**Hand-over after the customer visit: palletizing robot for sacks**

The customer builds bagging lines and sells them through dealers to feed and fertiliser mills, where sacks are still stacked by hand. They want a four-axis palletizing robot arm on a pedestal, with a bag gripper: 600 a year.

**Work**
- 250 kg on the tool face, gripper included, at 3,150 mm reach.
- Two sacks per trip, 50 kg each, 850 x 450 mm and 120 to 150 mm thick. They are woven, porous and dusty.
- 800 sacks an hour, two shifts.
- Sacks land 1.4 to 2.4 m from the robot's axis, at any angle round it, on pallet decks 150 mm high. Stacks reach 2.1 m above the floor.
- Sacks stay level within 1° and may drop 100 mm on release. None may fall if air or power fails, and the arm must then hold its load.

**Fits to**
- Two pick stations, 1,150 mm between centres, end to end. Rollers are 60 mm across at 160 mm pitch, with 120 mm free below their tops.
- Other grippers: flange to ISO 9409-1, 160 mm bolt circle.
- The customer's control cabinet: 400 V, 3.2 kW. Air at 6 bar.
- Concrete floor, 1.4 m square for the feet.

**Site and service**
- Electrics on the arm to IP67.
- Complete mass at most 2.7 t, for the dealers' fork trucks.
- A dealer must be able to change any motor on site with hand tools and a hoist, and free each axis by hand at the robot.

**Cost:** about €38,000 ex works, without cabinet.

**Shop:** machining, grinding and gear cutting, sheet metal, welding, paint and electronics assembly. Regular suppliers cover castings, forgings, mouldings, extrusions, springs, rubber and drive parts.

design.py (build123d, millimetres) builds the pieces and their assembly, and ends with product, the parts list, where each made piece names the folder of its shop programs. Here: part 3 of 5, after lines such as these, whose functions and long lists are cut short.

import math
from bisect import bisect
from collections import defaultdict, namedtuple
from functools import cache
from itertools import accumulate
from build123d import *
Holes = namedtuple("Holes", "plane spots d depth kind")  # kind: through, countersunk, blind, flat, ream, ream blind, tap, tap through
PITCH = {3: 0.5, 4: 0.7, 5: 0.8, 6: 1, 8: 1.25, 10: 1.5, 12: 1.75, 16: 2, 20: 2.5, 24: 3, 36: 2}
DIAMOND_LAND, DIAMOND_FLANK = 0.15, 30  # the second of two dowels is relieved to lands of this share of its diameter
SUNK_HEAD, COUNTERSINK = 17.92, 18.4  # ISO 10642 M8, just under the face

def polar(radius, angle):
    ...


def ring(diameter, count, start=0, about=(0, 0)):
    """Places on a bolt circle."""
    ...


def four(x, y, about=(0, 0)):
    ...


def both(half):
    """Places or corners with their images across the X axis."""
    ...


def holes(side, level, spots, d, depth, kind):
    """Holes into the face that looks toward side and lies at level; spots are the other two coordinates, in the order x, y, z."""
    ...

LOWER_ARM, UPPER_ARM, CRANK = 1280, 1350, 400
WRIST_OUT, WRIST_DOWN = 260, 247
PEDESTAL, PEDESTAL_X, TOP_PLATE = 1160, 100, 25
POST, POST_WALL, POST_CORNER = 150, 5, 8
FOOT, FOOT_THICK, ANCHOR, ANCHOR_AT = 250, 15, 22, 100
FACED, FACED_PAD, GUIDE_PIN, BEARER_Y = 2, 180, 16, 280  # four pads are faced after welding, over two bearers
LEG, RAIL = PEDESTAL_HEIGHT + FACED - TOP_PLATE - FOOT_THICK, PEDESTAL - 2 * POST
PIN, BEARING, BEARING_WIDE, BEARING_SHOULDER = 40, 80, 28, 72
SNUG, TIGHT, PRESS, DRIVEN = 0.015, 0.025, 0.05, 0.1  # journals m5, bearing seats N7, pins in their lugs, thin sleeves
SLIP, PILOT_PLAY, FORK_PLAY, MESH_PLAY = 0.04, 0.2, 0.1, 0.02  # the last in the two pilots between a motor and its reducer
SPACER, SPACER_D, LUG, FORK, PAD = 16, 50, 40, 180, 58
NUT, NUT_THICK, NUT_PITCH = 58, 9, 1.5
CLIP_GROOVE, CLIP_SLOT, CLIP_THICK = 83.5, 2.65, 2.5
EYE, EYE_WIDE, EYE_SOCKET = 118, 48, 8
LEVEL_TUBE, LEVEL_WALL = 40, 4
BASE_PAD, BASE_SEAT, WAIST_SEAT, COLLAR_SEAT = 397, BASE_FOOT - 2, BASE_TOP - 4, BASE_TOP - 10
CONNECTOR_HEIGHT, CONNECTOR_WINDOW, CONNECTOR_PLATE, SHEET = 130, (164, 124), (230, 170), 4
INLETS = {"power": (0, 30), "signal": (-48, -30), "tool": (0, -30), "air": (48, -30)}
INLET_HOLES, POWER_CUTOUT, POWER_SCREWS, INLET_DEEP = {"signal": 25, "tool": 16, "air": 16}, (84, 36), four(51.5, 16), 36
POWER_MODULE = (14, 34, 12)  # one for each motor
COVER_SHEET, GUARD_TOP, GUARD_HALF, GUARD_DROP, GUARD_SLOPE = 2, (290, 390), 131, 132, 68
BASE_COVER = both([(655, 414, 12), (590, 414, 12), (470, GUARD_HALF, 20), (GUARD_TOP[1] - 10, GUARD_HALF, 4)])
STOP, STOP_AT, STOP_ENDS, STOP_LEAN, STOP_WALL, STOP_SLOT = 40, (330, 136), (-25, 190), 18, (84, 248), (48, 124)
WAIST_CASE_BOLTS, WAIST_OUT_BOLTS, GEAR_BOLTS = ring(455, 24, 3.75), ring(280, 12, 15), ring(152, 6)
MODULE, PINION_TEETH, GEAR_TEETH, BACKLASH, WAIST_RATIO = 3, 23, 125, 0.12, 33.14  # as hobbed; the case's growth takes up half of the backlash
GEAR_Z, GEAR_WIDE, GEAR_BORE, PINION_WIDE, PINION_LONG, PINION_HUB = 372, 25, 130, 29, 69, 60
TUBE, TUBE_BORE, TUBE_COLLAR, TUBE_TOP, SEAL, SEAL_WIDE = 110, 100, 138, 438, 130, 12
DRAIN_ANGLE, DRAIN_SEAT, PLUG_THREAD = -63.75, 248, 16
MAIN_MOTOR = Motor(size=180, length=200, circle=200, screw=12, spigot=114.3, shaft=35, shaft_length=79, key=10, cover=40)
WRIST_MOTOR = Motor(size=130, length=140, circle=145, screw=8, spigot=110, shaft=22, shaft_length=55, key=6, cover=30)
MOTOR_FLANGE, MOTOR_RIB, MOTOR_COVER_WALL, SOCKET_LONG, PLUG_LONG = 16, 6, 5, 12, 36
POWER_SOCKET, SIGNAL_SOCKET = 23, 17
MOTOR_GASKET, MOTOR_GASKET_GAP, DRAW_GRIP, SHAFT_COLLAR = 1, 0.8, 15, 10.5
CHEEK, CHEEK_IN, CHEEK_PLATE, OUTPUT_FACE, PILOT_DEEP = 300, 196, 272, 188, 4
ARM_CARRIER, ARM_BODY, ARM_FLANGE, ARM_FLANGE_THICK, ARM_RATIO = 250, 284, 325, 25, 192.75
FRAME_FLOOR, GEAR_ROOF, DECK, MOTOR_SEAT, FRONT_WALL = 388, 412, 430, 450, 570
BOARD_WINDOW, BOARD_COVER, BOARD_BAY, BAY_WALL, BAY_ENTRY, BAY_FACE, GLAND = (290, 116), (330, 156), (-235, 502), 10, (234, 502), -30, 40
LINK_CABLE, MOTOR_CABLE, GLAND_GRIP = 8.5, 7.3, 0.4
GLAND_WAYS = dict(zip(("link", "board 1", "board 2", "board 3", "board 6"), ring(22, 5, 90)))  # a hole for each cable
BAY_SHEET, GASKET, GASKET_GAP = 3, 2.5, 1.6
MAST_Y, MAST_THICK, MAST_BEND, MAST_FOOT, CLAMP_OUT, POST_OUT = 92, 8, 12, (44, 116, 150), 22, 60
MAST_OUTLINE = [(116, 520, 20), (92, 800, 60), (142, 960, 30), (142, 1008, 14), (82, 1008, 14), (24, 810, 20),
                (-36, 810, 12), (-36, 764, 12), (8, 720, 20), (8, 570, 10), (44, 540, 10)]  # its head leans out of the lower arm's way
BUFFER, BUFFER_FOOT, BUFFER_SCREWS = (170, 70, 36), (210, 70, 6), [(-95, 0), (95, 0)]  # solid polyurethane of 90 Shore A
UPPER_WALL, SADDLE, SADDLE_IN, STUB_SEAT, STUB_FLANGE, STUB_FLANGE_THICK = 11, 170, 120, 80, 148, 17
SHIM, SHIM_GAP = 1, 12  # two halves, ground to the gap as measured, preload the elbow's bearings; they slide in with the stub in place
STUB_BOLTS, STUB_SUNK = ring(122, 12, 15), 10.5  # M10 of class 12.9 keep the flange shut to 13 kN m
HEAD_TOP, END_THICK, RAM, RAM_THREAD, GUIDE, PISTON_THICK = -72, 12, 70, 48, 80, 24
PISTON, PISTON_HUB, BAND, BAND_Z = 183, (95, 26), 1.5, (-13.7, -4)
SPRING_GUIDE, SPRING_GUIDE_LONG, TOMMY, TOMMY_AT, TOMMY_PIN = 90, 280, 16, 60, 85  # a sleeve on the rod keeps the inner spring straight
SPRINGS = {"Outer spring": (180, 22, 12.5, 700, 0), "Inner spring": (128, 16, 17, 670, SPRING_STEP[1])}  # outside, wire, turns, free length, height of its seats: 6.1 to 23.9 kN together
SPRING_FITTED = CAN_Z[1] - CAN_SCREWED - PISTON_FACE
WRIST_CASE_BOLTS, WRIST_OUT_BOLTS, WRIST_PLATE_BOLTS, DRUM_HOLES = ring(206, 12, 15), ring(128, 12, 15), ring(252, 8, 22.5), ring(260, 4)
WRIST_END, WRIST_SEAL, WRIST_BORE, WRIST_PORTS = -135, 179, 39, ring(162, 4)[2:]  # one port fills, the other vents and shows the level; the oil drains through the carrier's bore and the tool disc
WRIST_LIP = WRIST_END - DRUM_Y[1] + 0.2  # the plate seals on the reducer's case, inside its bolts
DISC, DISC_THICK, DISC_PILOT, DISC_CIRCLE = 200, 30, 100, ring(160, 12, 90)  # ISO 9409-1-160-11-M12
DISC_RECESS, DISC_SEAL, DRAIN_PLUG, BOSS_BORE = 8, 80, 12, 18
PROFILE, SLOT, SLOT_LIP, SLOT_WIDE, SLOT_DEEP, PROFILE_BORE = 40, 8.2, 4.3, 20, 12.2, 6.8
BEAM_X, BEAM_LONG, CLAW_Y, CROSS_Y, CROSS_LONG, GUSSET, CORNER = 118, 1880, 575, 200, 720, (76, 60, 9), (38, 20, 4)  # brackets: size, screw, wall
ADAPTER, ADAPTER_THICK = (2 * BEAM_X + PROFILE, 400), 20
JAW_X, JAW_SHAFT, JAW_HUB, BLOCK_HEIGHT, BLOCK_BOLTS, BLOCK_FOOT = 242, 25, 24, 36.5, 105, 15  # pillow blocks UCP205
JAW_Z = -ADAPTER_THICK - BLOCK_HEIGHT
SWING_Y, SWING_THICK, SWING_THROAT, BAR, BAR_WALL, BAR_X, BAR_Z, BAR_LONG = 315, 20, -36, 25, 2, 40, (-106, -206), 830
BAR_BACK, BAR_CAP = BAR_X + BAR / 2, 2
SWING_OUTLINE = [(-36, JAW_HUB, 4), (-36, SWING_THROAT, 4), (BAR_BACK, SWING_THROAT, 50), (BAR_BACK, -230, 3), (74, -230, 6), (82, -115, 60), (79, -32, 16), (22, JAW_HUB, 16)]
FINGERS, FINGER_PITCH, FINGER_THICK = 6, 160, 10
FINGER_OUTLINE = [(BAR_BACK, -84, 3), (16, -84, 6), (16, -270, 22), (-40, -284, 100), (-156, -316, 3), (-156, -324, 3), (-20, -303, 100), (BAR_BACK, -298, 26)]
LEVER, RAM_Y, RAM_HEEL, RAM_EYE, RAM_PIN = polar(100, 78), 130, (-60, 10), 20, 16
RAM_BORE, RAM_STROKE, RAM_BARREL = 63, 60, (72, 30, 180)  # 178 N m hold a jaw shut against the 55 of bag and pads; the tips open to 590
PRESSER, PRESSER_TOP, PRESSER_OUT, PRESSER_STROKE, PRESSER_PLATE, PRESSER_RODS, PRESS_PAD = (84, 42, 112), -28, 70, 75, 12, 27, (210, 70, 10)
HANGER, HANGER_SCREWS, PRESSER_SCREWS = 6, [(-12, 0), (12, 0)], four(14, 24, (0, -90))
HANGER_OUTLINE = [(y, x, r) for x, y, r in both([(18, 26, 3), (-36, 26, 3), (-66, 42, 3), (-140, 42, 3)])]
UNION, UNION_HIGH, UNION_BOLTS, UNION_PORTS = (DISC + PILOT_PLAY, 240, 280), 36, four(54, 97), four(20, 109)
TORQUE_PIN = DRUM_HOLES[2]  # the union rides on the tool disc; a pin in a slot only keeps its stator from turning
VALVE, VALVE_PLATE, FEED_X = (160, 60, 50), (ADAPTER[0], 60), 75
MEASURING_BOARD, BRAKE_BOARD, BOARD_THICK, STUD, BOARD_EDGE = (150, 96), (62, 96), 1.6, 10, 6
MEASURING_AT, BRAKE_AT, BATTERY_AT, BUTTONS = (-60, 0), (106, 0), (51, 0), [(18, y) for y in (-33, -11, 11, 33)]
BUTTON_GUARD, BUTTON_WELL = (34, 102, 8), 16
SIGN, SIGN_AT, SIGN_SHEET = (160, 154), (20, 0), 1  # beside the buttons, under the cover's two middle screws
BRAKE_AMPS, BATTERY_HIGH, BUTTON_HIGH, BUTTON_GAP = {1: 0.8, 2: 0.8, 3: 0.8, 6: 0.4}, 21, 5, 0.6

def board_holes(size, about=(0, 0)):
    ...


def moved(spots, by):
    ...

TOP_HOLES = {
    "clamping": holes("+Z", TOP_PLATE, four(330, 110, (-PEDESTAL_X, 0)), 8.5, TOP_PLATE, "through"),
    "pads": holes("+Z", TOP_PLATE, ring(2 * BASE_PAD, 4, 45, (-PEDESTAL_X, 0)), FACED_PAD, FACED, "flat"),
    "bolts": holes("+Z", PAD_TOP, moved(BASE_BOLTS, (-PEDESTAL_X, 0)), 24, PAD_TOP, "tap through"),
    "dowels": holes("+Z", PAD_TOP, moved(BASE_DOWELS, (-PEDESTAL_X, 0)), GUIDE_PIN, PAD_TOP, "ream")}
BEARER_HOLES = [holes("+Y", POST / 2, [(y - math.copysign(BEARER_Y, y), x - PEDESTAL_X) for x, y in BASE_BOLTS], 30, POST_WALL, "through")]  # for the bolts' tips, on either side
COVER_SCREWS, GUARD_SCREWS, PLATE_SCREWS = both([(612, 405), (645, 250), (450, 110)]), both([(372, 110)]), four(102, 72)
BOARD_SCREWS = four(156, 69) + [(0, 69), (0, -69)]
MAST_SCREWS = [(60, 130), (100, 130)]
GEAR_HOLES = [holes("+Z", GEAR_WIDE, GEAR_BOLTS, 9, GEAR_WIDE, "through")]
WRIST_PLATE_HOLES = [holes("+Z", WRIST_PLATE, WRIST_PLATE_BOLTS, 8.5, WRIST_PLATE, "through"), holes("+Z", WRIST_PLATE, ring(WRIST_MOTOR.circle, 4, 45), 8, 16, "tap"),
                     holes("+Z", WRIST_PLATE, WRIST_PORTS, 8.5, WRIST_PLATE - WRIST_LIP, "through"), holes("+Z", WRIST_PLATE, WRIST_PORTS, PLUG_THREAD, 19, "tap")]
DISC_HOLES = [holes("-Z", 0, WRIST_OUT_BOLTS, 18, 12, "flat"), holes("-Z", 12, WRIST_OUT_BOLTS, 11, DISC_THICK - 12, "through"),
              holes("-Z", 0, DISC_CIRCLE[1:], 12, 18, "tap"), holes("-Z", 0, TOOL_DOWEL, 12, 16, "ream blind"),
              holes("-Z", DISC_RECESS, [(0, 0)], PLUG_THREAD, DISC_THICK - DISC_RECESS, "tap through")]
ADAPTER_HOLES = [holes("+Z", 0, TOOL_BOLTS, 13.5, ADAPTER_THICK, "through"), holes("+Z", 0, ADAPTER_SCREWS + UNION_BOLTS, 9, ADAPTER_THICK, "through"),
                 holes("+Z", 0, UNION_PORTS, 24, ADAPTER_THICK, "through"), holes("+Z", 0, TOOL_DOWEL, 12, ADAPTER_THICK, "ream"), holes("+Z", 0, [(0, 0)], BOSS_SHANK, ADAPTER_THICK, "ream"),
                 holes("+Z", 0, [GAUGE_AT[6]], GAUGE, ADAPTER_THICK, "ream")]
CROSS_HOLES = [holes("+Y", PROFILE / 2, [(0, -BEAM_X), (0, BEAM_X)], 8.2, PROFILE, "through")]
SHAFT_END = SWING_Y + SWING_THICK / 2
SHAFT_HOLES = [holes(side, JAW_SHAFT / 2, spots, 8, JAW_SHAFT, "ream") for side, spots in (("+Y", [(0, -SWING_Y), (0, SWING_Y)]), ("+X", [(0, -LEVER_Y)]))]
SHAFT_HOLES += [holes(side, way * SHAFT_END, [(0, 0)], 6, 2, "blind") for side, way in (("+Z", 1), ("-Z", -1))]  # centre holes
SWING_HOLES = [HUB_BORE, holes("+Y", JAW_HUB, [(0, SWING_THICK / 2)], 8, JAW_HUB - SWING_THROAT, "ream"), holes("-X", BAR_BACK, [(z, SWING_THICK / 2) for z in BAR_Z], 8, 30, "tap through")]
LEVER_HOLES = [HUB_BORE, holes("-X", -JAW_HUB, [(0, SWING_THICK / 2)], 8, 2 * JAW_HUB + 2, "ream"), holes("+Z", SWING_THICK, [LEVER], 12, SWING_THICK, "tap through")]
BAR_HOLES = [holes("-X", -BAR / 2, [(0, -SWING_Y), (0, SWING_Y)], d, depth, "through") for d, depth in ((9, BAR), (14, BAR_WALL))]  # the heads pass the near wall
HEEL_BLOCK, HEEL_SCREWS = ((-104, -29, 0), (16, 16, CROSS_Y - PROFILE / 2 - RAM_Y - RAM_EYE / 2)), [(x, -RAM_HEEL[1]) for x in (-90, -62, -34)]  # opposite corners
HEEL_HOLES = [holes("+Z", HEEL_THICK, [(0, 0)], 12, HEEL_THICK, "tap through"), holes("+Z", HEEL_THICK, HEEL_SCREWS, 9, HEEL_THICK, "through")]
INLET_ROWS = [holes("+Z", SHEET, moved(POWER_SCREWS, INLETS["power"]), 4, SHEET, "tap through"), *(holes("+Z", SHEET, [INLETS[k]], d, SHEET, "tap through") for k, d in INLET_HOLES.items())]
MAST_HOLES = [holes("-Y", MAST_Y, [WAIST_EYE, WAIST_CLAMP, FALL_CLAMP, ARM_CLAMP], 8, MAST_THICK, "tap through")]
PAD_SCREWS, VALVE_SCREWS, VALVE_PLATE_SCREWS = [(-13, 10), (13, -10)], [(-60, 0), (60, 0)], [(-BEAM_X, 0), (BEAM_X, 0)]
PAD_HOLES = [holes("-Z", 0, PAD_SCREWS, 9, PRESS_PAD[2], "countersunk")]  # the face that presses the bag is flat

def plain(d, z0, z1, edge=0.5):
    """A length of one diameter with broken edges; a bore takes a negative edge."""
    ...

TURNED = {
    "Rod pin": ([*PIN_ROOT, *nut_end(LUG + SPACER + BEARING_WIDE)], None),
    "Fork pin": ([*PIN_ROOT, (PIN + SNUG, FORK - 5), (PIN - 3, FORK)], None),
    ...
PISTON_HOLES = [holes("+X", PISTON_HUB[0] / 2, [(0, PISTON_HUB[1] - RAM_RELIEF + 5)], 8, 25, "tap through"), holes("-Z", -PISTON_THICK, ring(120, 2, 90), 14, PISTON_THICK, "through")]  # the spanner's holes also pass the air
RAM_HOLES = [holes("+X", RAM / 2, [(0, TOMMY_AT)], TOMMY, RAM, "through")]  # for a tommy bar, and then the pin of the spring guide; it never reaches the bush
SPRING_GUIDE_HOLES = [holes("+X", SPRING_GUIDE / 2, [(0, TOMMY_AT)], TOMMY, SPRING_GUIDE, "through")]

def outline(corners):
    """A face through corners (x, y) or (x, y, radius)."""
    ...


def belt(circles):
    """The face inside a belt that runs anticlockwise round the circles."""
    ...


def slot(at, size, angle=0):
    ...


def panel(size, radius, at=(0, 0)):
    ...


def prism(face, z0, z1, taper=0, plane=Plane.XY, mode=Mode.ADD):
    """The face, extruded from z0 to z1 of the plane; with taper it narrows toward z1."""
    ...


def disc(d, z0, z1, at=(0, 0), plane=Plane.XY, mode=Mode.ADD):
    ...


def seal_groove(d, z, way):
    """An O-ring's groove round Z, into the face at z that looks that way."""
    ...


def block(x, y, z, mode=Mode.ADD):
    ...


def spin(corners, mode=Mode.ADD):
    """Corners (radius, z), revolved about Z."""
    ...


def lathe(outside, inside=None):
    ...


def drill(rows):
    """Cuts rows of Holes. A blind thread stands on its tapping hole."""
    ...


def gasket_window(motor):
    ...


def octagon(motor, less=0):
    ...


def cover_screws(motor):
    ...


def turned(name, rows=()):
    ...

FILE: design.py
def make_piston():
    return turned("Piston", PISTON_HOLES)


def make_balancer_rod():
    return turned("Balancer rod", RAM_HOLES)


def make_guide_sleeve():
    ends = PISTON_HUB[1], PISTON_HUB[1] + SPRING_GUIDE_LONG
    with BuildPart() as guide:
        disc(SPRING_GUIDE, *ends)
        disc(RAM + 1, *ends, mode=Mode.SUBTRACT)
        drill(SPRING_GUIDE_HOLES)
    return guide.part


def coil(name):
    outside, wire, *_, seat = SPRINGS[name]
    with BuildPart() as spring:
        disc(outside, 0, SPRING_FITTED - 2 * seat)
        disc(outside - 2 * wire, 0, SPRING_FITTED, mode=Mode.SUBTRACT)
    return spring.part


def make_outer_spring():
    return coil("Outer spring")


def make_inner_spring():
    return coil("Inner spring")


def make_wrist_plate():
    with BuildPart() as cover:
        add(turned("Wrist plate", WRIST_PLATE_HOLES))
        seal_groove(WRIST_SEAL, WRIST_LIP, -1)
    return cover.part

def make_tool_disc():
    with BuildPart() as tool_disc:
        add(turned("Tool disc", DISC_HOLES))
        seal_groove(DISC_SEAL, DISC_THICK, 1)
    return tool_disc.part


def make_centring_boss():
    return turned("Centring boss")


def gear_face(teeth):
    """Involute teeth of 20 degrees, one of them on +X."""
    pitch = MODULE * teeth / 2
    base, root, tip = pitch * math.cos(math.radians(20)), pitch - 1.25 * MODULE, pitch + MODULE + 0.5
    unwound = lambda r: math.degrees(math.tan(a := math.acos(min(base / r, 1))) - a)
    half = lambda r: 90 / teeth - math.degrees(BACKLASH / 2 / pitch) + unwound(pitch) - unwound(r)
    low = max(base, root)
    with BuildSketch(mode=Mode.PRIVATE) as sketch:
        with BuildLine():
            for at in (360 * k / teeth for k in range(teeth)):
                for way in (-1, 1):
                    ThreePointArc(*(polar(r, at + way * half(r)) for r in (low, (2 * low + tip) / 3, tip)))
                    if root < low:
                        Line(polar(root, at + way * half(low)), polar(low, at + way * half(low)))
                Line(polar(tip, at - half(tip)), polar(tip, at + half(tip)))
                Line(polar(root, at + half(low)), polar(root, at + 360 / teeth - half(low)))
        make_face()
        fillet([corner for corner in sketch.vertices() if math.isclose(math.hypot(corner.X, corner.Y), root, abs_tol=0.01)], 0.4 * MODULE)
    return sketch.face()


def make_centre_gear():
    with BuildPart() as gear:
        lathe(*TURNED["Centre gear"])
        drill(GEAR_HOLES)
        prism(gear_face(GEAR_TEETH), -1, GEAR_WIDE + 1, mode=Mode.INTERSECT)
    return gear.part


def make_waist_pinion():
    with BuildPart() as pinion:
        lathe(*TURNED["Waist pinion"])
        prism((panel((100, 100), 1) - gear_face(PINION_TEETH)).face(), 0, PINION_WIDE, mode=Mode.SUBTRACT)
        block((0, MAIN_MOTOR.shaft / 2 + 3.3), (-MAIN_MOTOR.key / 2, MAIN_MOTOR.key / 2), (0, PINION_LONG), Mode.SUBTRACT)  # DIN 6885
    return pinion.part


# Sawn pieces

def box_tube(size, wall, corner, length, rows=()):
    with BuildPart() as tube:
        with BuildSketch():
            RectangleRounded(size, size, corner)
            RectangleRounded(size - 2 * wall, size - 2 * wall, corner - wall, mode=Mode.SUBTRACT)
        extrude(amount=length / 2, both=True)
        drill(rows)
    return tube.part


def make_pedestal_leg():
    return box_tube(POST, POST_WALL, POST_CORNER, LEG)


def make_pedestal_rail():
    return box_tube(POST, POST_WALL, POST_CORNER, RAIL)


def make_pedestal_bearer():
    return box_tube(POST, POST_WALL, POST_CORNER, RAIL, BEARER_HOLES)


STOP_HOLES = [holes("+X", STOP / 2, [(0, 0)], GUIDE_PIN + 0.25, STOP, "through")]


def make_stop_pin():
    with BuildPart() as pin:
        disc(STOP, *STOP_ENDS)
        drill(STOP_HOLES)
    return pin.part


def make_finger_bar():
    return box_tube(BAR, BAR_WALL, BAR_WALL + 1, BAR_LONG - 2 * BAR_CAP, BAR_HOLES)


def level_tube(centres):
    with BuildPart() as tube:
        with BuildSketch(Plane.YZ.offset(EYE / 2 - EYE_SOCKET)):
            Circle(LEVEL_TUBE / 2)
            Circle(LEVEL_TUBE / 2 - LEVEL_WALL, mode=Mode.SUBTRACT)
        extrude(amount=centres - EYE + 2 * EYE_SOCKET)
    return tube.part


def make_lower_level_tube():
    return level_tube(LOWER_ARM)


def make_upper_level_tube():
    return level_tube(UPPER_ARM)


def make_jaw_shaft():
    with BuildPart() as shaft:
        disc(JAW_SHAFT, -SHAFT_END, SHAFT_END)
        drill(SHAFT_HOLES)
    return shaft.part


def profile_face(cells):
    """A slotted profile, so many cells high."""
    half = PROFILE / 2
    groove = outline(both([(half + 1, SLOT / 2), (half - SLOT_LIP, SLOT / 2), (half - SLOT_LIP, SLOT_WIDE / 2), (half - 7.2, SLOT_WIDE / 2), (half - SLOT_DEEP, 5)]))
    with BuildSketch(mode=Mode.PRIVATE) as sketch:
        RectangleRounded(PROFILE, cells * PROFILE, 4)
        for k, y in enumerate(half * (2 * k + 1 - cells) for k in range(cells)):
            with Locations((0, y)):
                Circle(PROFILE_BORE / 2, mode=Mode.SUBTRACT)
                for angle in [0, 180] + [270] * (k == 0) + [90] * (k == cells - 1):
                    add(groove, rotation=angle, mode=Mode.SUBTRACT)
        if cells == 2:
            add(outline(both([(16, 6), (12, 6), (5, 13), (-5, 13), (-12, 6), (-16, 6)])), mode=Mode.SUBTRACT)
    return sketch.face()


def make_long_beam():
    with BuildPart() as beam:
        extrude(profile_face(2), BEAM_LONG / 2, both=True)
    return beam.part


def make_cross_beam():
    with BuildPart() as beam:
        extrude(profile_face(1), CROSS_LONG / 2, both=True)
        drill(CROSS_HOLES)
    return beam.part


# Plates and sheet metal

def plate(face, thick, cut=(), rows=(), z=0):
    """A flat piece; cut lists the (diameter, places) of holes that are cut with its outline."""
    with BuildPart() as piece:
        with BuildSketch(Plane.XY.offset(z)):
            add(face)
            for d, spots in cut:
                with Locations(*spots):
                    Circle(d / 2, mode=Mode.SUBTRACT)
        extrude(amount=thick)
        drill(rows)
    return piece.part


def make_pedestal_top(rows=TOP_HOLES.values()):
    return plate(panel((PEDESTAL, PEDESTAL), POST_CORNER), TOP_PLATE, rows=rows)


def make_pedestal_foot():
    return plate(panel((FOOT, FOOT), 15), FOOT_THICK, [(ANCHOR, [(0, 0), *four(ANCHOR_AT, ANCHOR_AT)])])


def make_base_cover():
    return plate(outline(BASE_COVER), COVER_SHEET, [(6.6, COVER_SCREWS)])


def make_connector_plate(rows=INLET_ROWS):
    return plate(panel(CONNECTOR_PLATE, 8) - panel(POWER_CUTOUT, 2, INLETS["power"]), SHEET, [(6.6, PLATE_SCREWS)], rows)


BATTERY_SCREWS = moved([(0, -42), (0, 42)], BATTERY_AT)
STANDOFFS = board_holes(MEASURING_BOARD, MEASURING_AT) + board_holes(BRAKE_BOARD, BRAKE_AT) + BATTERY_SCREWS


def make_board_cover():
    return plate(panel(BOARD_COVER, 10), BAY_SHEET, [(6.6, BOARD_SCREWS), (10, moved(BUTTONS, BRAKE_AT))])


def make_button_guard():
    return plate(panel(BUTTON_GUARD[:2], 8), BUTTON_GUARD[2], [(BUTTON_WELL, [(0, y) for _, y in BUTTONS])])


def make_brake_sign():
    """The laser marks it: HANG THE ARM FROM A HOIST BEFORE YOU PRESS A BUTTON. WITH ITS BRAKE OPEN IT SINKS."""
    return plate(panel(SIGN, 6, SIGN_AT), SIGN_SHEET, [(6.6, BOARD_SCREWS[4:])])


def make_board_gasket():
    return plate(panel(BOARD_COVER, 10) - panel(BOARD_WINDOW, 12), GASKET, [(12, BOARD_SCREWS)])


def make_motor_gasket(motor=MAIN_MOTOR):
    return plate(octagon(motor) - outline(gasket_window(motor)), MOTOR_GASKET, [(5.5, cover_screws(motor))])


def make_wrist_motor_gasket():
    return make_motor_gasket(WRIST_MOTOR)


def make_elbow_shim():
    with BuildPart() as shim:
        add(washer(STUB_SEAT + 1, STUB_FLANGE, SHIM))
        drill([holes("+Z", SHIM, STUB_BOLTS, 11, SHIM, "through")])
        split(bisect_by=Plane.XZ.offset(-SHIM_GAP / 2), keep=Keep.BOTTOM)
    return shim.part


def make_bar_cap():
    return plate(panel((BAR, BAR), BAR_WALL + 1), BAR_CAP)


def make_measuring_board():
    return plate(panel(MEASURING_BOARD, 2), BOARD_THICK, [(4.3, board_holes(MEASURING_BOARD))])


def make_brake_board():
    return plate(panel(BRAKE_BOARD, 2), BOARD_THICK, [(4.3, board_holes(BRAKE_BOARD))])


def flange(edge, width, angle, thick, face):
    """A bend of one thickness' radius about the X axis of edge, downward from a sheet that lies on it, and the face beyond the bend."""
    revolve(edge * Plane.XZ.location * panel((width, thick), 0, (0, thick / 2)), Axis((edge * Pos(0, 0, -thick)).position, -edge.x_axis.direction), angle)
    prism(face, 0, thick, plane=Plane(edge * Pos(0, 0, -thick) * Rot(-angle, 0, 0) * Pos(0, 0, thick)))


GUARD_LONG, GUARD_NOSE = GUARD_TOP[1] - GUARD_TOP[0], 112
GUARD_SIDE = [(-GUARD_LONG / 2, 0), (GUARD_LONG / 2, 0), (GUARD_LONG / 2, 12, 2), (2, 12, 4), (0, GUARD_DROP, 3), (-GUARD_LONG / 2 - 22, GUARD_DROP, 3), (-GUARD_LONG / 2 - 42, 104, 3)]


def make_cable_guard():
    middle = sum(GUARD_TOP) / 2
    with BuildPart() as guard:
        add(plate(panel((GUARD_LONG, 2 * GUARD_HALF), 0, (middle, 0)) - panel(STOP_SLOT, 6, (STOP_AT[0], 0)), COVER_SHEET, [(6.6, GUARD_SCREWS)]))
        flange(Pos(GUARD_TOP[0], 0) * Rot(0, 0, 90), 2 * GUARD_HALF - 4, GUARD_SLOPE, COVER_SHEET, panel((2 * GUARD_HALF - 4, GUARD_NOSE), 0, (0, GUARD_NOSE / 2)))
        for way in (1, -1):
            flange(Pos(middle, way * GUARD_HALF) * Rot(0, 0, 90 - 90 * way), GUARD_LONG, 90, COVER_SHEET, outline([(way * x, *rest) for x, *rest in GUARD_SIDE]))
    return guard.part


MAST_ROOT = MOTOR_SEAT + MAST_THICK + MAST_BEND
MAST_FACE = [(MAST_FOOT[0], MAST_ROOT), (MAST_FOOT[1], MAST_ROOT), *MAST_OUTLINE]


def make_cable_mast():
    x0, x1, end = MAST_FOOT
    with BuildPart() as mast:
        prism(outline([(MAST_Y, MAST_ROOT + 1), (MAST_Y, MOTOR_SEAT, MAST_THICK + MAST_BEND), (end, MOTOR_SEAT), (end, MOTOR_SEAT + MAST_THICK),
                       (MAST_Y + MAST_THICK, MOTOR_SEAT + MAST_THICK, MAST_BEND), (MAST_Y + MAST_THICK, MAST_ROOT + 1)]), x0, x1, plane=Plane.YZ)
        prism(outline(MAST_FACE), -MAST_Y - MAST_THICK, -MAST_Y, plane=Plane.XZ)
        drill(MAST_HOLES + [holes("-Z", MOTOR_SEAT, MAST_SCREWS, 9, MAST_THICK, "through")])
    return mast.part


def make_adapter_plate():
    return plate(panel(ADAPTER, 12), ADAPTER_THICK, rows=ADAPTER_HOLES, z=-ADAPTER_THICK)


def make_swing_arm(rows=SWING_HOLES):
    return plate(outline(SWING_OUTLINE), SWING_THICK, rows=rows)


def make_jaw_lever(rows=LEVER_HOLES):
    return plate(belt([(0, 0, JAW_HUB), (*LEVER, 18)]), SWING_THICK, rows=rows)


def make_finger():
    notches = [panel((BAR + 2, BAR + 0.2), 0, (BAR_X + 1, z)) for z in BAR_Z]
    return plate(outline(FINGER_OUTLINE) - notches, FINGER_THICK)


def make_heel_block():
    with BuildPart() as heel:
        block(*zip(*HEEL_BLOCK))
        drill(HEEL_HOLES)
    return heel.part


def make_presser_hanger():
    slots = [slot((x, -86), (84, 6.6), 90) for x, _ in PRESSER_SCREWS[:2]]
    return plate(outline(HANGER_OUTLINE) - slots, HANGER, [(9, HANGER_SCREWS)])


def make_press_pad(rows=PAD_HOLES):
    return plate(panel(PRESS_PAD[:2], 10), PRESS_PAD[2], rows=rows)


def make_valve_plate():
    return plate(panel(VALVE_PLATE, 6), SHEET, [(9, VALVE_SCREWS + VALVE_PLATE_SCREWS)])


# Bought parts

def hexagon(across, z0, z1, mode=Mode.ADD):
    prism(outline(ring(across / math.cos(math.pi / 6), 6)), z0, z1, mode=mode)


def make_screw(d, length):
    """ISO 4762."""
    head, key = {4: (7, 3), 5: (8.5, 4), 6: (10, 5), 8: (13, 6), 10: (16, 8), 12: (18, 10), 16: (24, 14)}[d]
    with BuildPart() as screw:
        lathe([(d - 1.2, -length), (d, 0.6 - length), (d, 0), (head, 0), (head, 0.9 * d), (head - 0.2 * d, d)])
        hexagon(key, 0.45 * d, d, Mode.SUBTRACT)
    return screw.part


def make_countersunk_screw(d, length):
    with BuildPart() as screw:
        lathe([(d - 1.6, -length), (d, 0.8 - length), (d, (d - SUNK_HEAD) / 2), (SUNK_HEAD, 0)])
        hexagon(5, -3.5, 0, Mode.SUBTRACT)
    return screw.part


def make_base_bolt():
    with BuildPart() as bolt:
        hexagon(36, 0, 15)
        disc(24, -120, 0)
    return bolt.part


def make_shoulder_screw():
    """ISO 7379."""
    with BuildPart() as screw:
        lathe([(12, -RAM_EYE - 18), (12, -RAM_EYE), (RAM_PIN - SLIP, -RAM_EYE), (RAM_PIN - SLIP, 0), *plain(24, 0, 11)])
        hexagon(8, 5, 11, Mode.SUBTRACT)
    return screw.part


def make_set_screw(d, length):
    with BuildPart() as screw:
        lathe(plain(d, -length, 0, 1))
        hexagon(d / 2, -d / 2, 0, Mode.SUBTRACT)
    return screw.part


def round_part(outside, inside=None):
    with BuildPart() as part:
        lathe(outside, inside)
    return part.part


def washer(inside, outside, thick):
    return round_part([(outside, 0), (outside, thick)], [(inside, 0), (inside, thick)])


def make_o_ring(inside, cord):
    with BuildPart() as seal:
        Torus((inside + cord) / 2, cord / 2)
    return seal.part


def make_lip_seal(shaft, seat, wide):
    return round_part(plain(seat + 0.4, 0, wide), [(shaft + 6, 0), (shaft - 1, wide / 3), (shaft - 1, wide / 2), (shaft + 4, wide)])


def make_gland():
    with BuildPart() as gland:
        lathe([(GLAND - 1, -16), (GLAND + 1.6, -12), (GLAND + 1.6, 0), (GLAND + 8, 0), (GLAND + 8, 4)])
        for name, at in GLAND_WAYS.items():
            disc((LINK_CABLE if name == "link" else MOTOR_CABLE) - GLAND_GRIP, -16, 4, at, mode=Mode.SUBTRACT)
    return gland.part


def make_grease_nipple():
    with BuildPart() as nipple:
        lathe([(6, -5), (6, 3), (4.5, 5), (6.5, 7.5), (4, 10)])
        hexagon(7, 0, 3)
    return nipple.part


def make_bearing(inside, outside, wide):
    """The inner ring, and the outer one with rollers and seals."""
    split_at = inside + 0.3 * (outside - inside)
    race = lambda d: [(d, 0), (d, wide / 4), (d + 6, wide / 2), (d, 3 * wide / 4), (d, wide)]
    return round_part(race(split_at), plain(inside, 0, wide, -1)), round_part(plain(outside, 0, wide, 1), race(split_at + 0.1))


def make_lock_nut():
    with BuildPart() as nut:
        lathe([(SPACER_D, 0), (NUT, 2.5), (NUT, NUT_THICK)], [(PIN, 0), (PIN, NUT_THICK)])
        with PolarLocations(NUT / 2, 4):
            Box(5, 6, 3 * NUT_THICK, mode=Mode.SUBTRACT)
    return nut.part


def make_retaining_ring():
    with BuildPart() as clip:
        add(washer(BEARING - 9, CLIP_GROOVE, CLIP_THICK))
        block((0, BEARING), (-9, 9), (0, CLIP_THICK), Mode.SUBTRACT)
    return clip.part


def sockets(motor):
    """Where the power and the signal socket stand on a motor."""
    z = motor.length - 18
    if motor is MAIN_MOTOR:
        return [Pos(x, -motor.size / 2, z) * Rot(90, 0, 0) for x in (14, -14)]
    return [Pos(20, 115, level) * Rot(0, 90, 0) for level in (z, z - 32)]


def motor_holes(motor):
    return [holes("+Z", motor.length, cover_screws(motor), 5, 12, "tap"), holes("-X", -motor.size / 2, [(0, motor.length - 14)], 8, 12, "tap")]


def make_stator(motor):
    with BuildPart() as stator:
        prism(panel((motor.size, motor.size), 14), 0, MOTOR_FLANGE)
        disc(motor.spigot - MESH_PLAY, -PILOT_DEEP - 2, 0)
        for less, z0, z1 in ((0, MOTOR_FLANGE, 40), (MOTOR_RIB / 2, 40, motor.length - 50), (0, motor.length - 50, motor.length)):
            prism(octagon(motor, less), z0, z1)
        with PolarLocations(motor.size / 2 - MOTOR_RIB / 2, 4), Locations((0, 0, motor.length / 2)), GridLocations(0, 0.3 * motor.size, 1, 2):
            Box(MOTOR_RIB, MOTOR_RIB, motor.length - 2 * MOTOR_FLANGE)
        if motor is WRIST_MOTOR:
            block((-20, 20), (0, 132), (motor.length - 66, motor.length - 2))
        for place, d in zip(sockets(motor), (POWER_SOCKET, SIGNAL_SOCKET)):
            disc(d, -2, SOCKET_LONG, plane=place)
        disc(motor.shaft + 0.1, -10, motor.length, mode=Mode.SUBTRACT)
        disc(motor.size / 2 + 2, 24, motor.length - 54, mode=Mode.SUBTRACT)
        disc(0.6 * motor.size, motor.length - 36, motor.length, mode=Mode.SUBTRACT)
        drill(motor_holes(motor) + [holes("-Z", 0, ring(motor.circle, 4, 45), motor.screw * 1.125, MOTOR_FLANGE, "through")])
    return stator.part


def shaft_tap(motor):
    return [holes("-Z", -motor.shaft_length, [(0, 0)], motor.screw, 2.5 * motor.screw, "tap")]


def make_rotor(motor):
    with BuildPart() as rotor:
        lathe(plain(motor.shaft, -motor.shaft_length, motor.length + 20, 1))
        disc(motor.size / 2, 24.1, motor.length - 54.1)
        disc(motor.shaft + 7, -SHAFT_COLLAR, -PILOT_DEEP - 3)
        block((motor.shaft / 2 - 3, motor.shaft / 2 + 3), (-motor.key / 2, motor.key / 2), (4 - motor.shaft_length, -16))
        drill(shaft_tap(motor))
    return rotor.part


def make_input_gear(motor, d):
    reach = motor.shaft_length + DRAW_GRIP + motor.screw + 2
    with BuildPart() as gear:
        lathe([(d - 14, -reach), (d - 14, -motor.shaft_length - 6), (d, -motor.shaft_length - 2), (d, -12)])
        disc(motor.shaft + SNUG, -motor.shaft_length, 0, mode=Mode.SUBTRACT)
        block((0, motor.shaft / 2 + 3.3), (-motor.key / 2, motor.key / 2), (-motor.shaft_length, 0), Mode.SUBTRACT)
        drill([holes("-Z", -reach, [(0, 0)], motor.screw + 1, reach - motor.shaft_length, "through"), holes("-Z", -reach, [(0, 0)], 1.5 * motor.screw + 2, motor.screw + 2, "flat")])
    return gear.part


def make_reducer(carrier, barrel, rim, levels, hollow, case_holes, out_holes):
    """Case and output carrier of a cycloidal reducer; levels: output face, start of the case, both faces of its flange, end."""
    face, start, under, over, end = levels
    seat = lambda d, gap: [(d, start + 20 - gap), (d + 12, start + 20 - gap), (d + 12, end - 20 + gap), (d, end - 20 + gap), (d, end)]
    with BuildPart() as case:
        lathe([(barrel - 2, start), (barrel - PILOT_PLAY, start + 1), (barrel - PILOT_PLAY, under), (rim - MESH_PLAY, under), (rim - MESH_PLAY, over), *([(barrel - MESH_PLAY, over), (barrel - MESH_PLAY, end)] if end > over else [])],
              [(carrier + 0.06, start), *seat(carrier + 0.06, 0.05)])
        drill(case_holes)
    with BuildPart() as output:
        lathe([(carrier - 2, face), (carrier - PILOT_PLAY, face + 1), (carrier - PILOT_PLAY, face + 6), (carrier - SLIP, face + 8), *seat(carrier - SLIP, 0)], hollow)
        drill(out_holes)
    return case.part, output.part


ARM_END, WRIST_FACE = CHEEK + ARM_FLANGE_THICK, DISC_THICK - WRIST_DOWN
WAIST_TAPS = [holes("-Z", WAIST_SEAT, WAIST_OUT_BOLTS, 16, 32, "tap")]
SLEEVE_TAPS = [holes("+Z", GEAR_Z, GEAR_BOLTS, 8, 20, "tap through")]
WRIST_TAPS = [holes("-Z", WRIST_FACE, WRIST_OUT_BOLTS, 10, 20, "tap")]


def make_waist_sleeve():
    with BuildPart() as sleeve:
        lathe([(150, 290), (150, 300), (139.9, 300), (139.9, GEAR_Z - 20), (170, GEAR_Z - 20), (170, GEAR_Z), (GEAR_BORE - SLIP, GEAR_Z), (GEAR_BORE - SLIP, GEAR_Z + 12)], [(TUBE + 10, 290), (TUBE + 10, GEAR_Z + 12)])
        drill(SLEEVE_TAPS)
    return sleeve.part


def make_plug(d):
    return round_part([(d + 4, 0), (d + 4, 16), (d, 18), (d, PLUG_LONG - 6), (d - 6, PLUG_LONG)], [(d, 0), (d, SOCKET_LONG - 2), (0, SOCKET_LONG - 2), (0, PLUG_LONG)])


def make_power_inlet():
    with BuildPart() as inlet:
        prism(panel((114, 44), 3), 0, 4)
        prism(panel((93, 43), 4), 4, 29)
        prism(panel((POWER_CUTOUT[0] - 2, POWER_CUTOUT[1] - 2), 2), -INLET_DEEP, 0)
        prism(panel((78, 37), 2), 14, 29, mode=Mode.SUBTRACT)
        with Locations((0, 0, 20)), GridLocations(POWER_MODULE[0] + 1, 0, len(BRAKE_AMPS), 1):
            Box(*POWER_MODULE)
        drill([holes("+Z", 4, POWER_SCREWS, 4.5, 4, "through")])
    return inlet.part


def make_round_inlet(d):
    with BuildPart() as inlet:
        hexagon(d + 4, 0, 5)
        disc(d, -INLET_DEEP, 22)
        disc(d - 6, 10, 22, mode=Mode.SUBTRACT)
    return inlet.part


def make_cable_clamp(bundle, reach):
    """A lined clamp on a stud M8; the cables run along X."""
    with BuildPart() as clamp:
        disc(8, -10, 0)
        hexagon(13, 0, reach - bundle / 2 - 2)
        disc(bundle + 8, -10, 10, (0, reach), Plane.YZ)
        disc(bundle, -10, 10, (0, reach), Plane.YZ, Mode.SUBTRACT)
    return clamp.part


def make_oil_plug():
    with BuildPart() as plug:
        lathe([(PLUG_THREAD, -PLUG_THREAD), (PLUG_THREAD, 0), *plain(30, 0, 12, 1)])
        hexagon(8, 4, 12, Mode.SUBTRACT)
    return plug.part


def make_diamond_pin(d, length, shank):
    """Its head bears only on two lands, across the line to the other dowel, which is X."""
    slope = math.tan(math.radians(DIAMOND_FLANK))
    apex = d / 2 * (1 + DIAMOND_LAND / slope)
    with BuildPart() as pin:
        lathe([*plain(d + TIGHT, 0, length, d / 10)[:2], (d + TIGHT, shank), (d - SLIP, shank), *plain(d - SLIP, 0, length, d / 10)[2:]])
        for way in (1, -1):
            prism(outline([(0, -apex), (way * d, -apex), (way * d, apex), (0, apex), (way * apex * slope, 0)]), shank, length, mode=Mode.SUBTRACT)
    return pin.part


def make_block_buffer():
    with BuildPart() as buffer:
        add(plate(panel(BUFFER_FOOT[:2], 6), BUFFER_FOOT[2], [(9, BUFFER_SCREWS)]))
        prism(panel(BUFFER[:2], 8), BUFFER_FOOT[2], BUFFER[2], 3)
    return buffer.part


def make_battery():
    with BuildPart() as battery:
        add(plate(panel((36, 96), 4), BOARD_THICK, [(4.3, [(0, -42), (0, 42)])]))
        prism(panel((36, 64), 4), BOARD_THICK, BATTERY_HIGH)
    return battery.part


def make_slot_nut():
    with BuildPart() as nut:
        prism(outline([(y, z) for z, y in both([(-0.8, 3.8), (-SLOT_LIP, 3.8), (-SLOT_LIP, 8), (-8, 8), (-11, 5)])]), -11, 11, plane=Plane.YZ)
        disc(8, -12, 0, mode=Mode.SUBTRACT)
    return nut.part


def make_end_cap(cells):
    with BuildPart() as cap:
        prism(panel((PROFILE, cells * PROFILE), 4), 0, 4)
        for k in range(cells):
            disc(PROFILE_BORE + 0.08, -10, 0, (0, PROFILE / 2 * (2 * k + 1 - cells)))  # the pins have crush ribs
    return cap.part


def make_gusset(size, screw, wall):
    with BuildPart() as gusset:
        prism(outline([(0, 0), (-size, 0), (-size, -wall), (-wall, -size), (0, -size)]), -19, 19, plane=Plane.XZ)
        block((-size, -wall), (-15, 15), (-size, -wall), Mode.SUBTRACT)
        drill([holes("+Z", 0, [(-screw, 0)], 9, wall, "through"), holes("+X", 0, [(0, -screw)], 9, wall, "through")])
    return gusset.part


RING_TAPS = [Holes(Plane((*polar(17, angle), 15), z_dir=(*polar(1, angle), 0)), [(0, 0)], 6, 5, "tap through") for angle in (210, 330)]


def make_pillow_block():
    with BuildPart() as housing:
        prism(belt([(0, 0, 34), (30, BLOCK_HEIGHT - 8, 6), (-30, BLOCK_HEIGHT - 8, 6)]), -11.5, 11.5)
        block((-70, 70), (BLOCK_HEIGHT - BLOCK_FOOT, BLOCK_HEIGHT), (-19, 19))
        spin([(0, -19), (17.05, -19), (17.05, -5), (20.05, 0), (17.05, 5), (17.05, 19), (0, 19)], Mode.SUBTRACT)
        for way in (1, -1):
            prism(slot((way * BLOCK_BOLTS / 2, 0), (19, 13)), -BLOCK_HEIGHT, BLOCK_FOOT - BLOCK_HEIGHT, plane=Plane.XZ, mode=Mode.SUBTRACT)
    with BuildPart() as insert:
        lathe([(34, -14), (34, -5), (40, 0), (34, 5), (34, 20)], [(JAW_SHAFT, -14), (JAW_SHAFT, 20)])
        drill(RING_TAPS)
    return housing.part, insert.part


RAM_LINE = Vector(JAW_X, JAW_Z) + Vector(LEVER) - Vector(RAM_HEEL)
RAM_PORTS, FITTING, FITTING_LONG = (RAM_BARREL[1] + 14, RAM_BARREL[2] - 10), 12, 6
PRESSER_PORTS, SWITCH, PISTON_SHUT = [(-32, -24), (32, -24)], (28, 8, 9), RAM_BARREL[2] - 42
SWITCHES = {"shut": Pos(PISTON_SHUT, 0), "open": Pos(PISTON_SHUT - RAM_STROKE, 0) * Rot(45, 0, 180)}  # one over the piston at each end of its stroke
VALVE_PORTS = {name: Plane((x, -VALVE[1] / 2, z), z_dir=(0, -1, 0)) for name, x, z in (("shut", -16, 30), ("up", -40, 9), ("down", 32, 9), ("shut switch", 12, 38), ("open switch", 62, 42), ("air", -68, 36), ("bus", -48, 36))}
VALVE_PORTS["open"] = Plane((VALVE[0] / 2, -12, 34), z_dir=(1, 0, 0))


def make_jaw_cylinder():
    """Barrel and rod of a round air cylinder, along X from the heel's pin."""
    outside, start, end = RAM_BARREL
    reach, eye = RAM_LINE.length, RAM_EYE / 2 - 0.1
    with BuildPart() as barrel:
        disc(outside - 3, start, end, plane=Plane.YZ)
        for x0, x1 in ((start, start + 28), (end - 28, end)):
            disc(outside, x0, x1, plane=Plane.YZ)
        prism(slot((start / 2, 0), (start + 32, 32)), -eye, eye)
        for x in RAM_PORTS:
            disc(FITTING, -20, -outside / 2 - FITTING_LONG, (x, 0))
        for holder in map(Plane, SWITCHES.values()):
            prism(panel((SWITCH[0] + 4, SWITCH[1] + 4), 3), -20, -outside / 2 - 1.5, plane=holder)
            prism(panel(SWITCH[:2], 2), 1 - outside / 2, -outside, plane=holder, mode=Mode.SUBTRACT)
        disc(RAM_BORE, end - 30 - RAM_STROKE - 24, end - 30, plane=Plane.YZ, mode=Mode.SUBTRACT)
        disc(20.1, end - 30, end, plane=Plane.YZ, mode=Mode.SUBTRACT)
        disc(RAM_PIN + SLIP, -eye, eye, mode=Mode.SUBTRACT)
    with BuildPart() as rod:
        disc(RAM_BORE - 0.1, end - 54, end - 30, plane=Plane.YZ)
        disc(20, end - 30, reach - 22, plane=Plane.YZ)
        prism(slot((reach - 6, 0), (44, 32)), -eye, eye)
        disc(RAM_PIN + SLIP, -eye, eye, (reach, 0), mode=Mode.SUBTRACT)
    return barrel.part, rod.part


def make_jaw_switch():
    return plate(panel((SWITCH[0] + PRESS, SWITCH[1] + PRESS), 2), SWITCH[2], z=1 - RAM_BARREL[0] / 2 - SWITCH[2])


PRESSER_FACE = -PRESSER[2] - PRESSER_OUT - PRESSER_PLATE
PRESSER_TAPS = [holes("-Y", -PRESSER[1] / 2, moved(PRESSER_SCREWS, (0, -PRESSER_TOP)), 6, 12, "flat")]
PLATE_TAPS = [holes("-Z", PRESSER_FACE, PAD_SCREWS, 8, PRESSER_PLATE, "tap through")]
VALVE_TAPS = [holes("-Z", 0, VALVE_SCREWS, 8, 14, "tap")]
UNION_TAPS = [holes("-Z", 0, UNION_BOLTS, 8, 14, "tap")]
UNION_INLETS = [polar(157, 30), polar(157, 40)]

def make_presser():
    """Body and slide of a guided air cylinder, bore 25."""
    wide, deep, high = PRESSER
    piston, rods = -high + 10 + PRESSER_STROKE - PRESSER_OUT, (-PRESSER_RODS, 0, PRESSER_RODS)
    with BuildPart() as housing:
        prism(panel((wide, deep), 3), -high, 0)
        for x, y in four(6, deep / 2):
            block((x - 2, x + 2), (y - 3, y + 3), (-high, 0), Mode.SUBTRACT)
        for at in PRESSER_PORTS:
            disc(FITTING, -deep / 2 - FITTING_LONG, -deep / 2, at, Plane.XZ)
        disc(25, 10 - high, 20 - high + PRESSER_STROKE, mode=Mode.SUBTRACT)
        for x in rods:
            disc(12.1, -high, -18, (x, 0), mode=Mode.SUBTRACT)
        drill(PRESSER_TAPS)
    with BuildPart() as slide:
        prism(panel((wide - 2, deep - 4), 3), PRESSER_FACE, PRESSER_FACE + PRESSER_PLATE)
        for x in rods:
            disc(12, PRESSER_FACE + PRESSER_PLATE, piston, (x, 0))
        disc(24.9, piston, piston + 10)
        drill(PLATE_TAPS)
    return housing.part, slide.part


def make_valve_block():
    with BuildPart() as valves:
        prism(panel(VALVE[:2], 3), 0, VALVE[2])
        for turn in (0, 180):
            for port in VALVE_PORTS.values():
                disc(FITTING, 0, FITTING_LONG, plane=Rot(0, 0, turn) * port.location)
        drill(VALVE_TAPS)
    return valves.part


def make_rotary_union():
    """A ring-shaped feed-through for air and signals: stator and rotor."""
    inside, between, outside = UNION
    step = lambda d, gap: [(d, 14 - gap), (d + 4, 14 - gap), (d + 4, 22 + gap), (d, 22 + gap), (d, UNION_HIGH)]
    with BuildPart() as stator:
        lathe([(outside, 3), (outside, UNION_HIGH)], [(between + 0.1, 3), *step(between + 0.1, 0.05)])
        prism(slot(polar(152, 35), (66, 34), 125), 12, UNION_HIGH)
        for at in UNION_INLETS:
            disc(14, UNION_HIGH, UNION_HIGH + FITTING_LONG, at)
        prism(slot(TORQUE_PIN, (12, 8.2)), UNION_HIGH, UNION_HIGH - 12, mode=Mode.SUBTRACT)
    with BuildPart() as rotor:
        lathe([(between, 0), *step(between, 0)], [(inside, 0), (inside, UNION_HIGH)])
        for at in UNION_PORTS:
            disc(14, -FITTING_LONG, 0, at)
        drill(UNION_TAPS)
    return stator.part, rotor.part


# Parts list

WHITE, GREY = "#e6e5e3 paint", "#b4bac4 paint"
MADE = {  # material, finish: pieces
    ("ductile iron", WHITE): ["Base", "Waist ring", "Frame", "Gear cover", "Lower arm", "Crank", "Parallel rod", "Upper arm", "Triangle", "Balancer ear"],
    ("mild steel S235", WHITE): ["Counterweight", "Cable mast", "Button guard"],
    ("cast iron", "cast iron"): ["Piston"],
    ("aluminium A356", WHITE): ["Motor cover", "Wrist motor cover", "Wrist housing"],
    ("aluminium 6061-T6", WHITE): ["Balancer head", "Wrist plate"],
    ("aluminium 6061-T6", "aluminium"): ["Adapter plate", "Swing arm", "Jaw lever", "Heel block", "Presser hanger", "Press pad", "Valve plate", "Centring boss"],
    ("aluminium 6063-T6", "aluminium"): ["Long beam", "Cross beam"],
    ("mild steel S235", GREY): ["Pedestal top", "Pedestal leg", "Pedestal rail", "Pedestal bearer", "Pedestal foot"],
    ("steel DC01", "#85898f paint"): ["Base cover", "Cable guard"],
    ("mild steel S235", "#85898f paint"): ["Connector plate"],
    ("steel DC01", WHITE): ["Board cover"],
    ("steel DC01", "steel"): ["Elbow shim"],
    ("structural steel S355", WHITE): ["Balancer tube", "Balancer end", "Rod eye", "Lower level tube", "Upper level tube", "Pin washer"],
    ("structural steel S355", "steel"): ["Cable tube", "Triangle sleeve", "Wrist sleeve"],
    ("structural steel S355", "zinc steel"): ["Spacer", "Wrist spacer"],
    ("acetal (POM)", "white plastic"): ["Small thrust ring", "Large thrust ring", "Guide sleeve"],
    ("alloy steel 42CrMo4", WHITE): ["Rod pin", "Fork pin", "Wrist pin", "Balancer shaft", "Triangle shaft"],
    ("alloy steel 42CrMo4", "blackened steel"): ["Tool disc", "Stop pin"],
    ("case-hardening steel 16MnCr5", "steel"): ["Centre gear", "Waist pinion"],
    ("hardened shaft steel", "blackened steel"): ["Balancer rod"],
    ("spring steel", "blackened steel"): list(SPRINGS),
    ("phosphor bronze", "bronze"): ["Guide bush"],
    ("stainless steel 304", "stainless steel"): ["Jaw shaft", "Finger bar", "Bar cap", "Finger", "Brake sign"],
    ("rubber NBR", "black rubber"): ["Motor gasket", "Wrist motor gasket"],
    ("foam", "black rubber"): ["Board gasket"],
    ("FR4", "green plastic"): ["Measuring board", "Brake board"]}
SET_SCREWS = {8: 12, 6: 6}
CLAMP_SIZES = {f"Cable {kind} {bundle}": (bundle, reach) for kind, bundles, reach in (("clamp", (32, 20, 14), CLAMP_OUT), ("post clamp", (32, 20), POST_OUT), ("guide", (56,), POST_OUT)) for bundle in bundles}
shapes, pieces = {}, {}


def thread(d, start, end, male=False, pitch=None, place=Location()):
    return {"male": male, "d": d, "pitch": pitch or PITCH[d], "from": point(place, 0, 0, start), "to": point(place, 0, 0, end)}


def tapped(rows):
    return [thread(row.d, 0, -row.depth, place=row.plane * Pos(*at)) for row in rows for at in row.spots]


def point(place, x=0, y=0, z=0):
    return [round(v, 4) for v in (place * Pos(x, y, z)).position]


def heading(place, x=0, y=0, z=1):
    return [round(v, 7) for v in ((place * Pos(x, y, z)).position - place.position).normalized()]


def buy(name, shape, sold_as, finish="steel", **words):
    shapes[name], pieces[name] = shape, {"bought": sold_as, "finish": finish, **words}
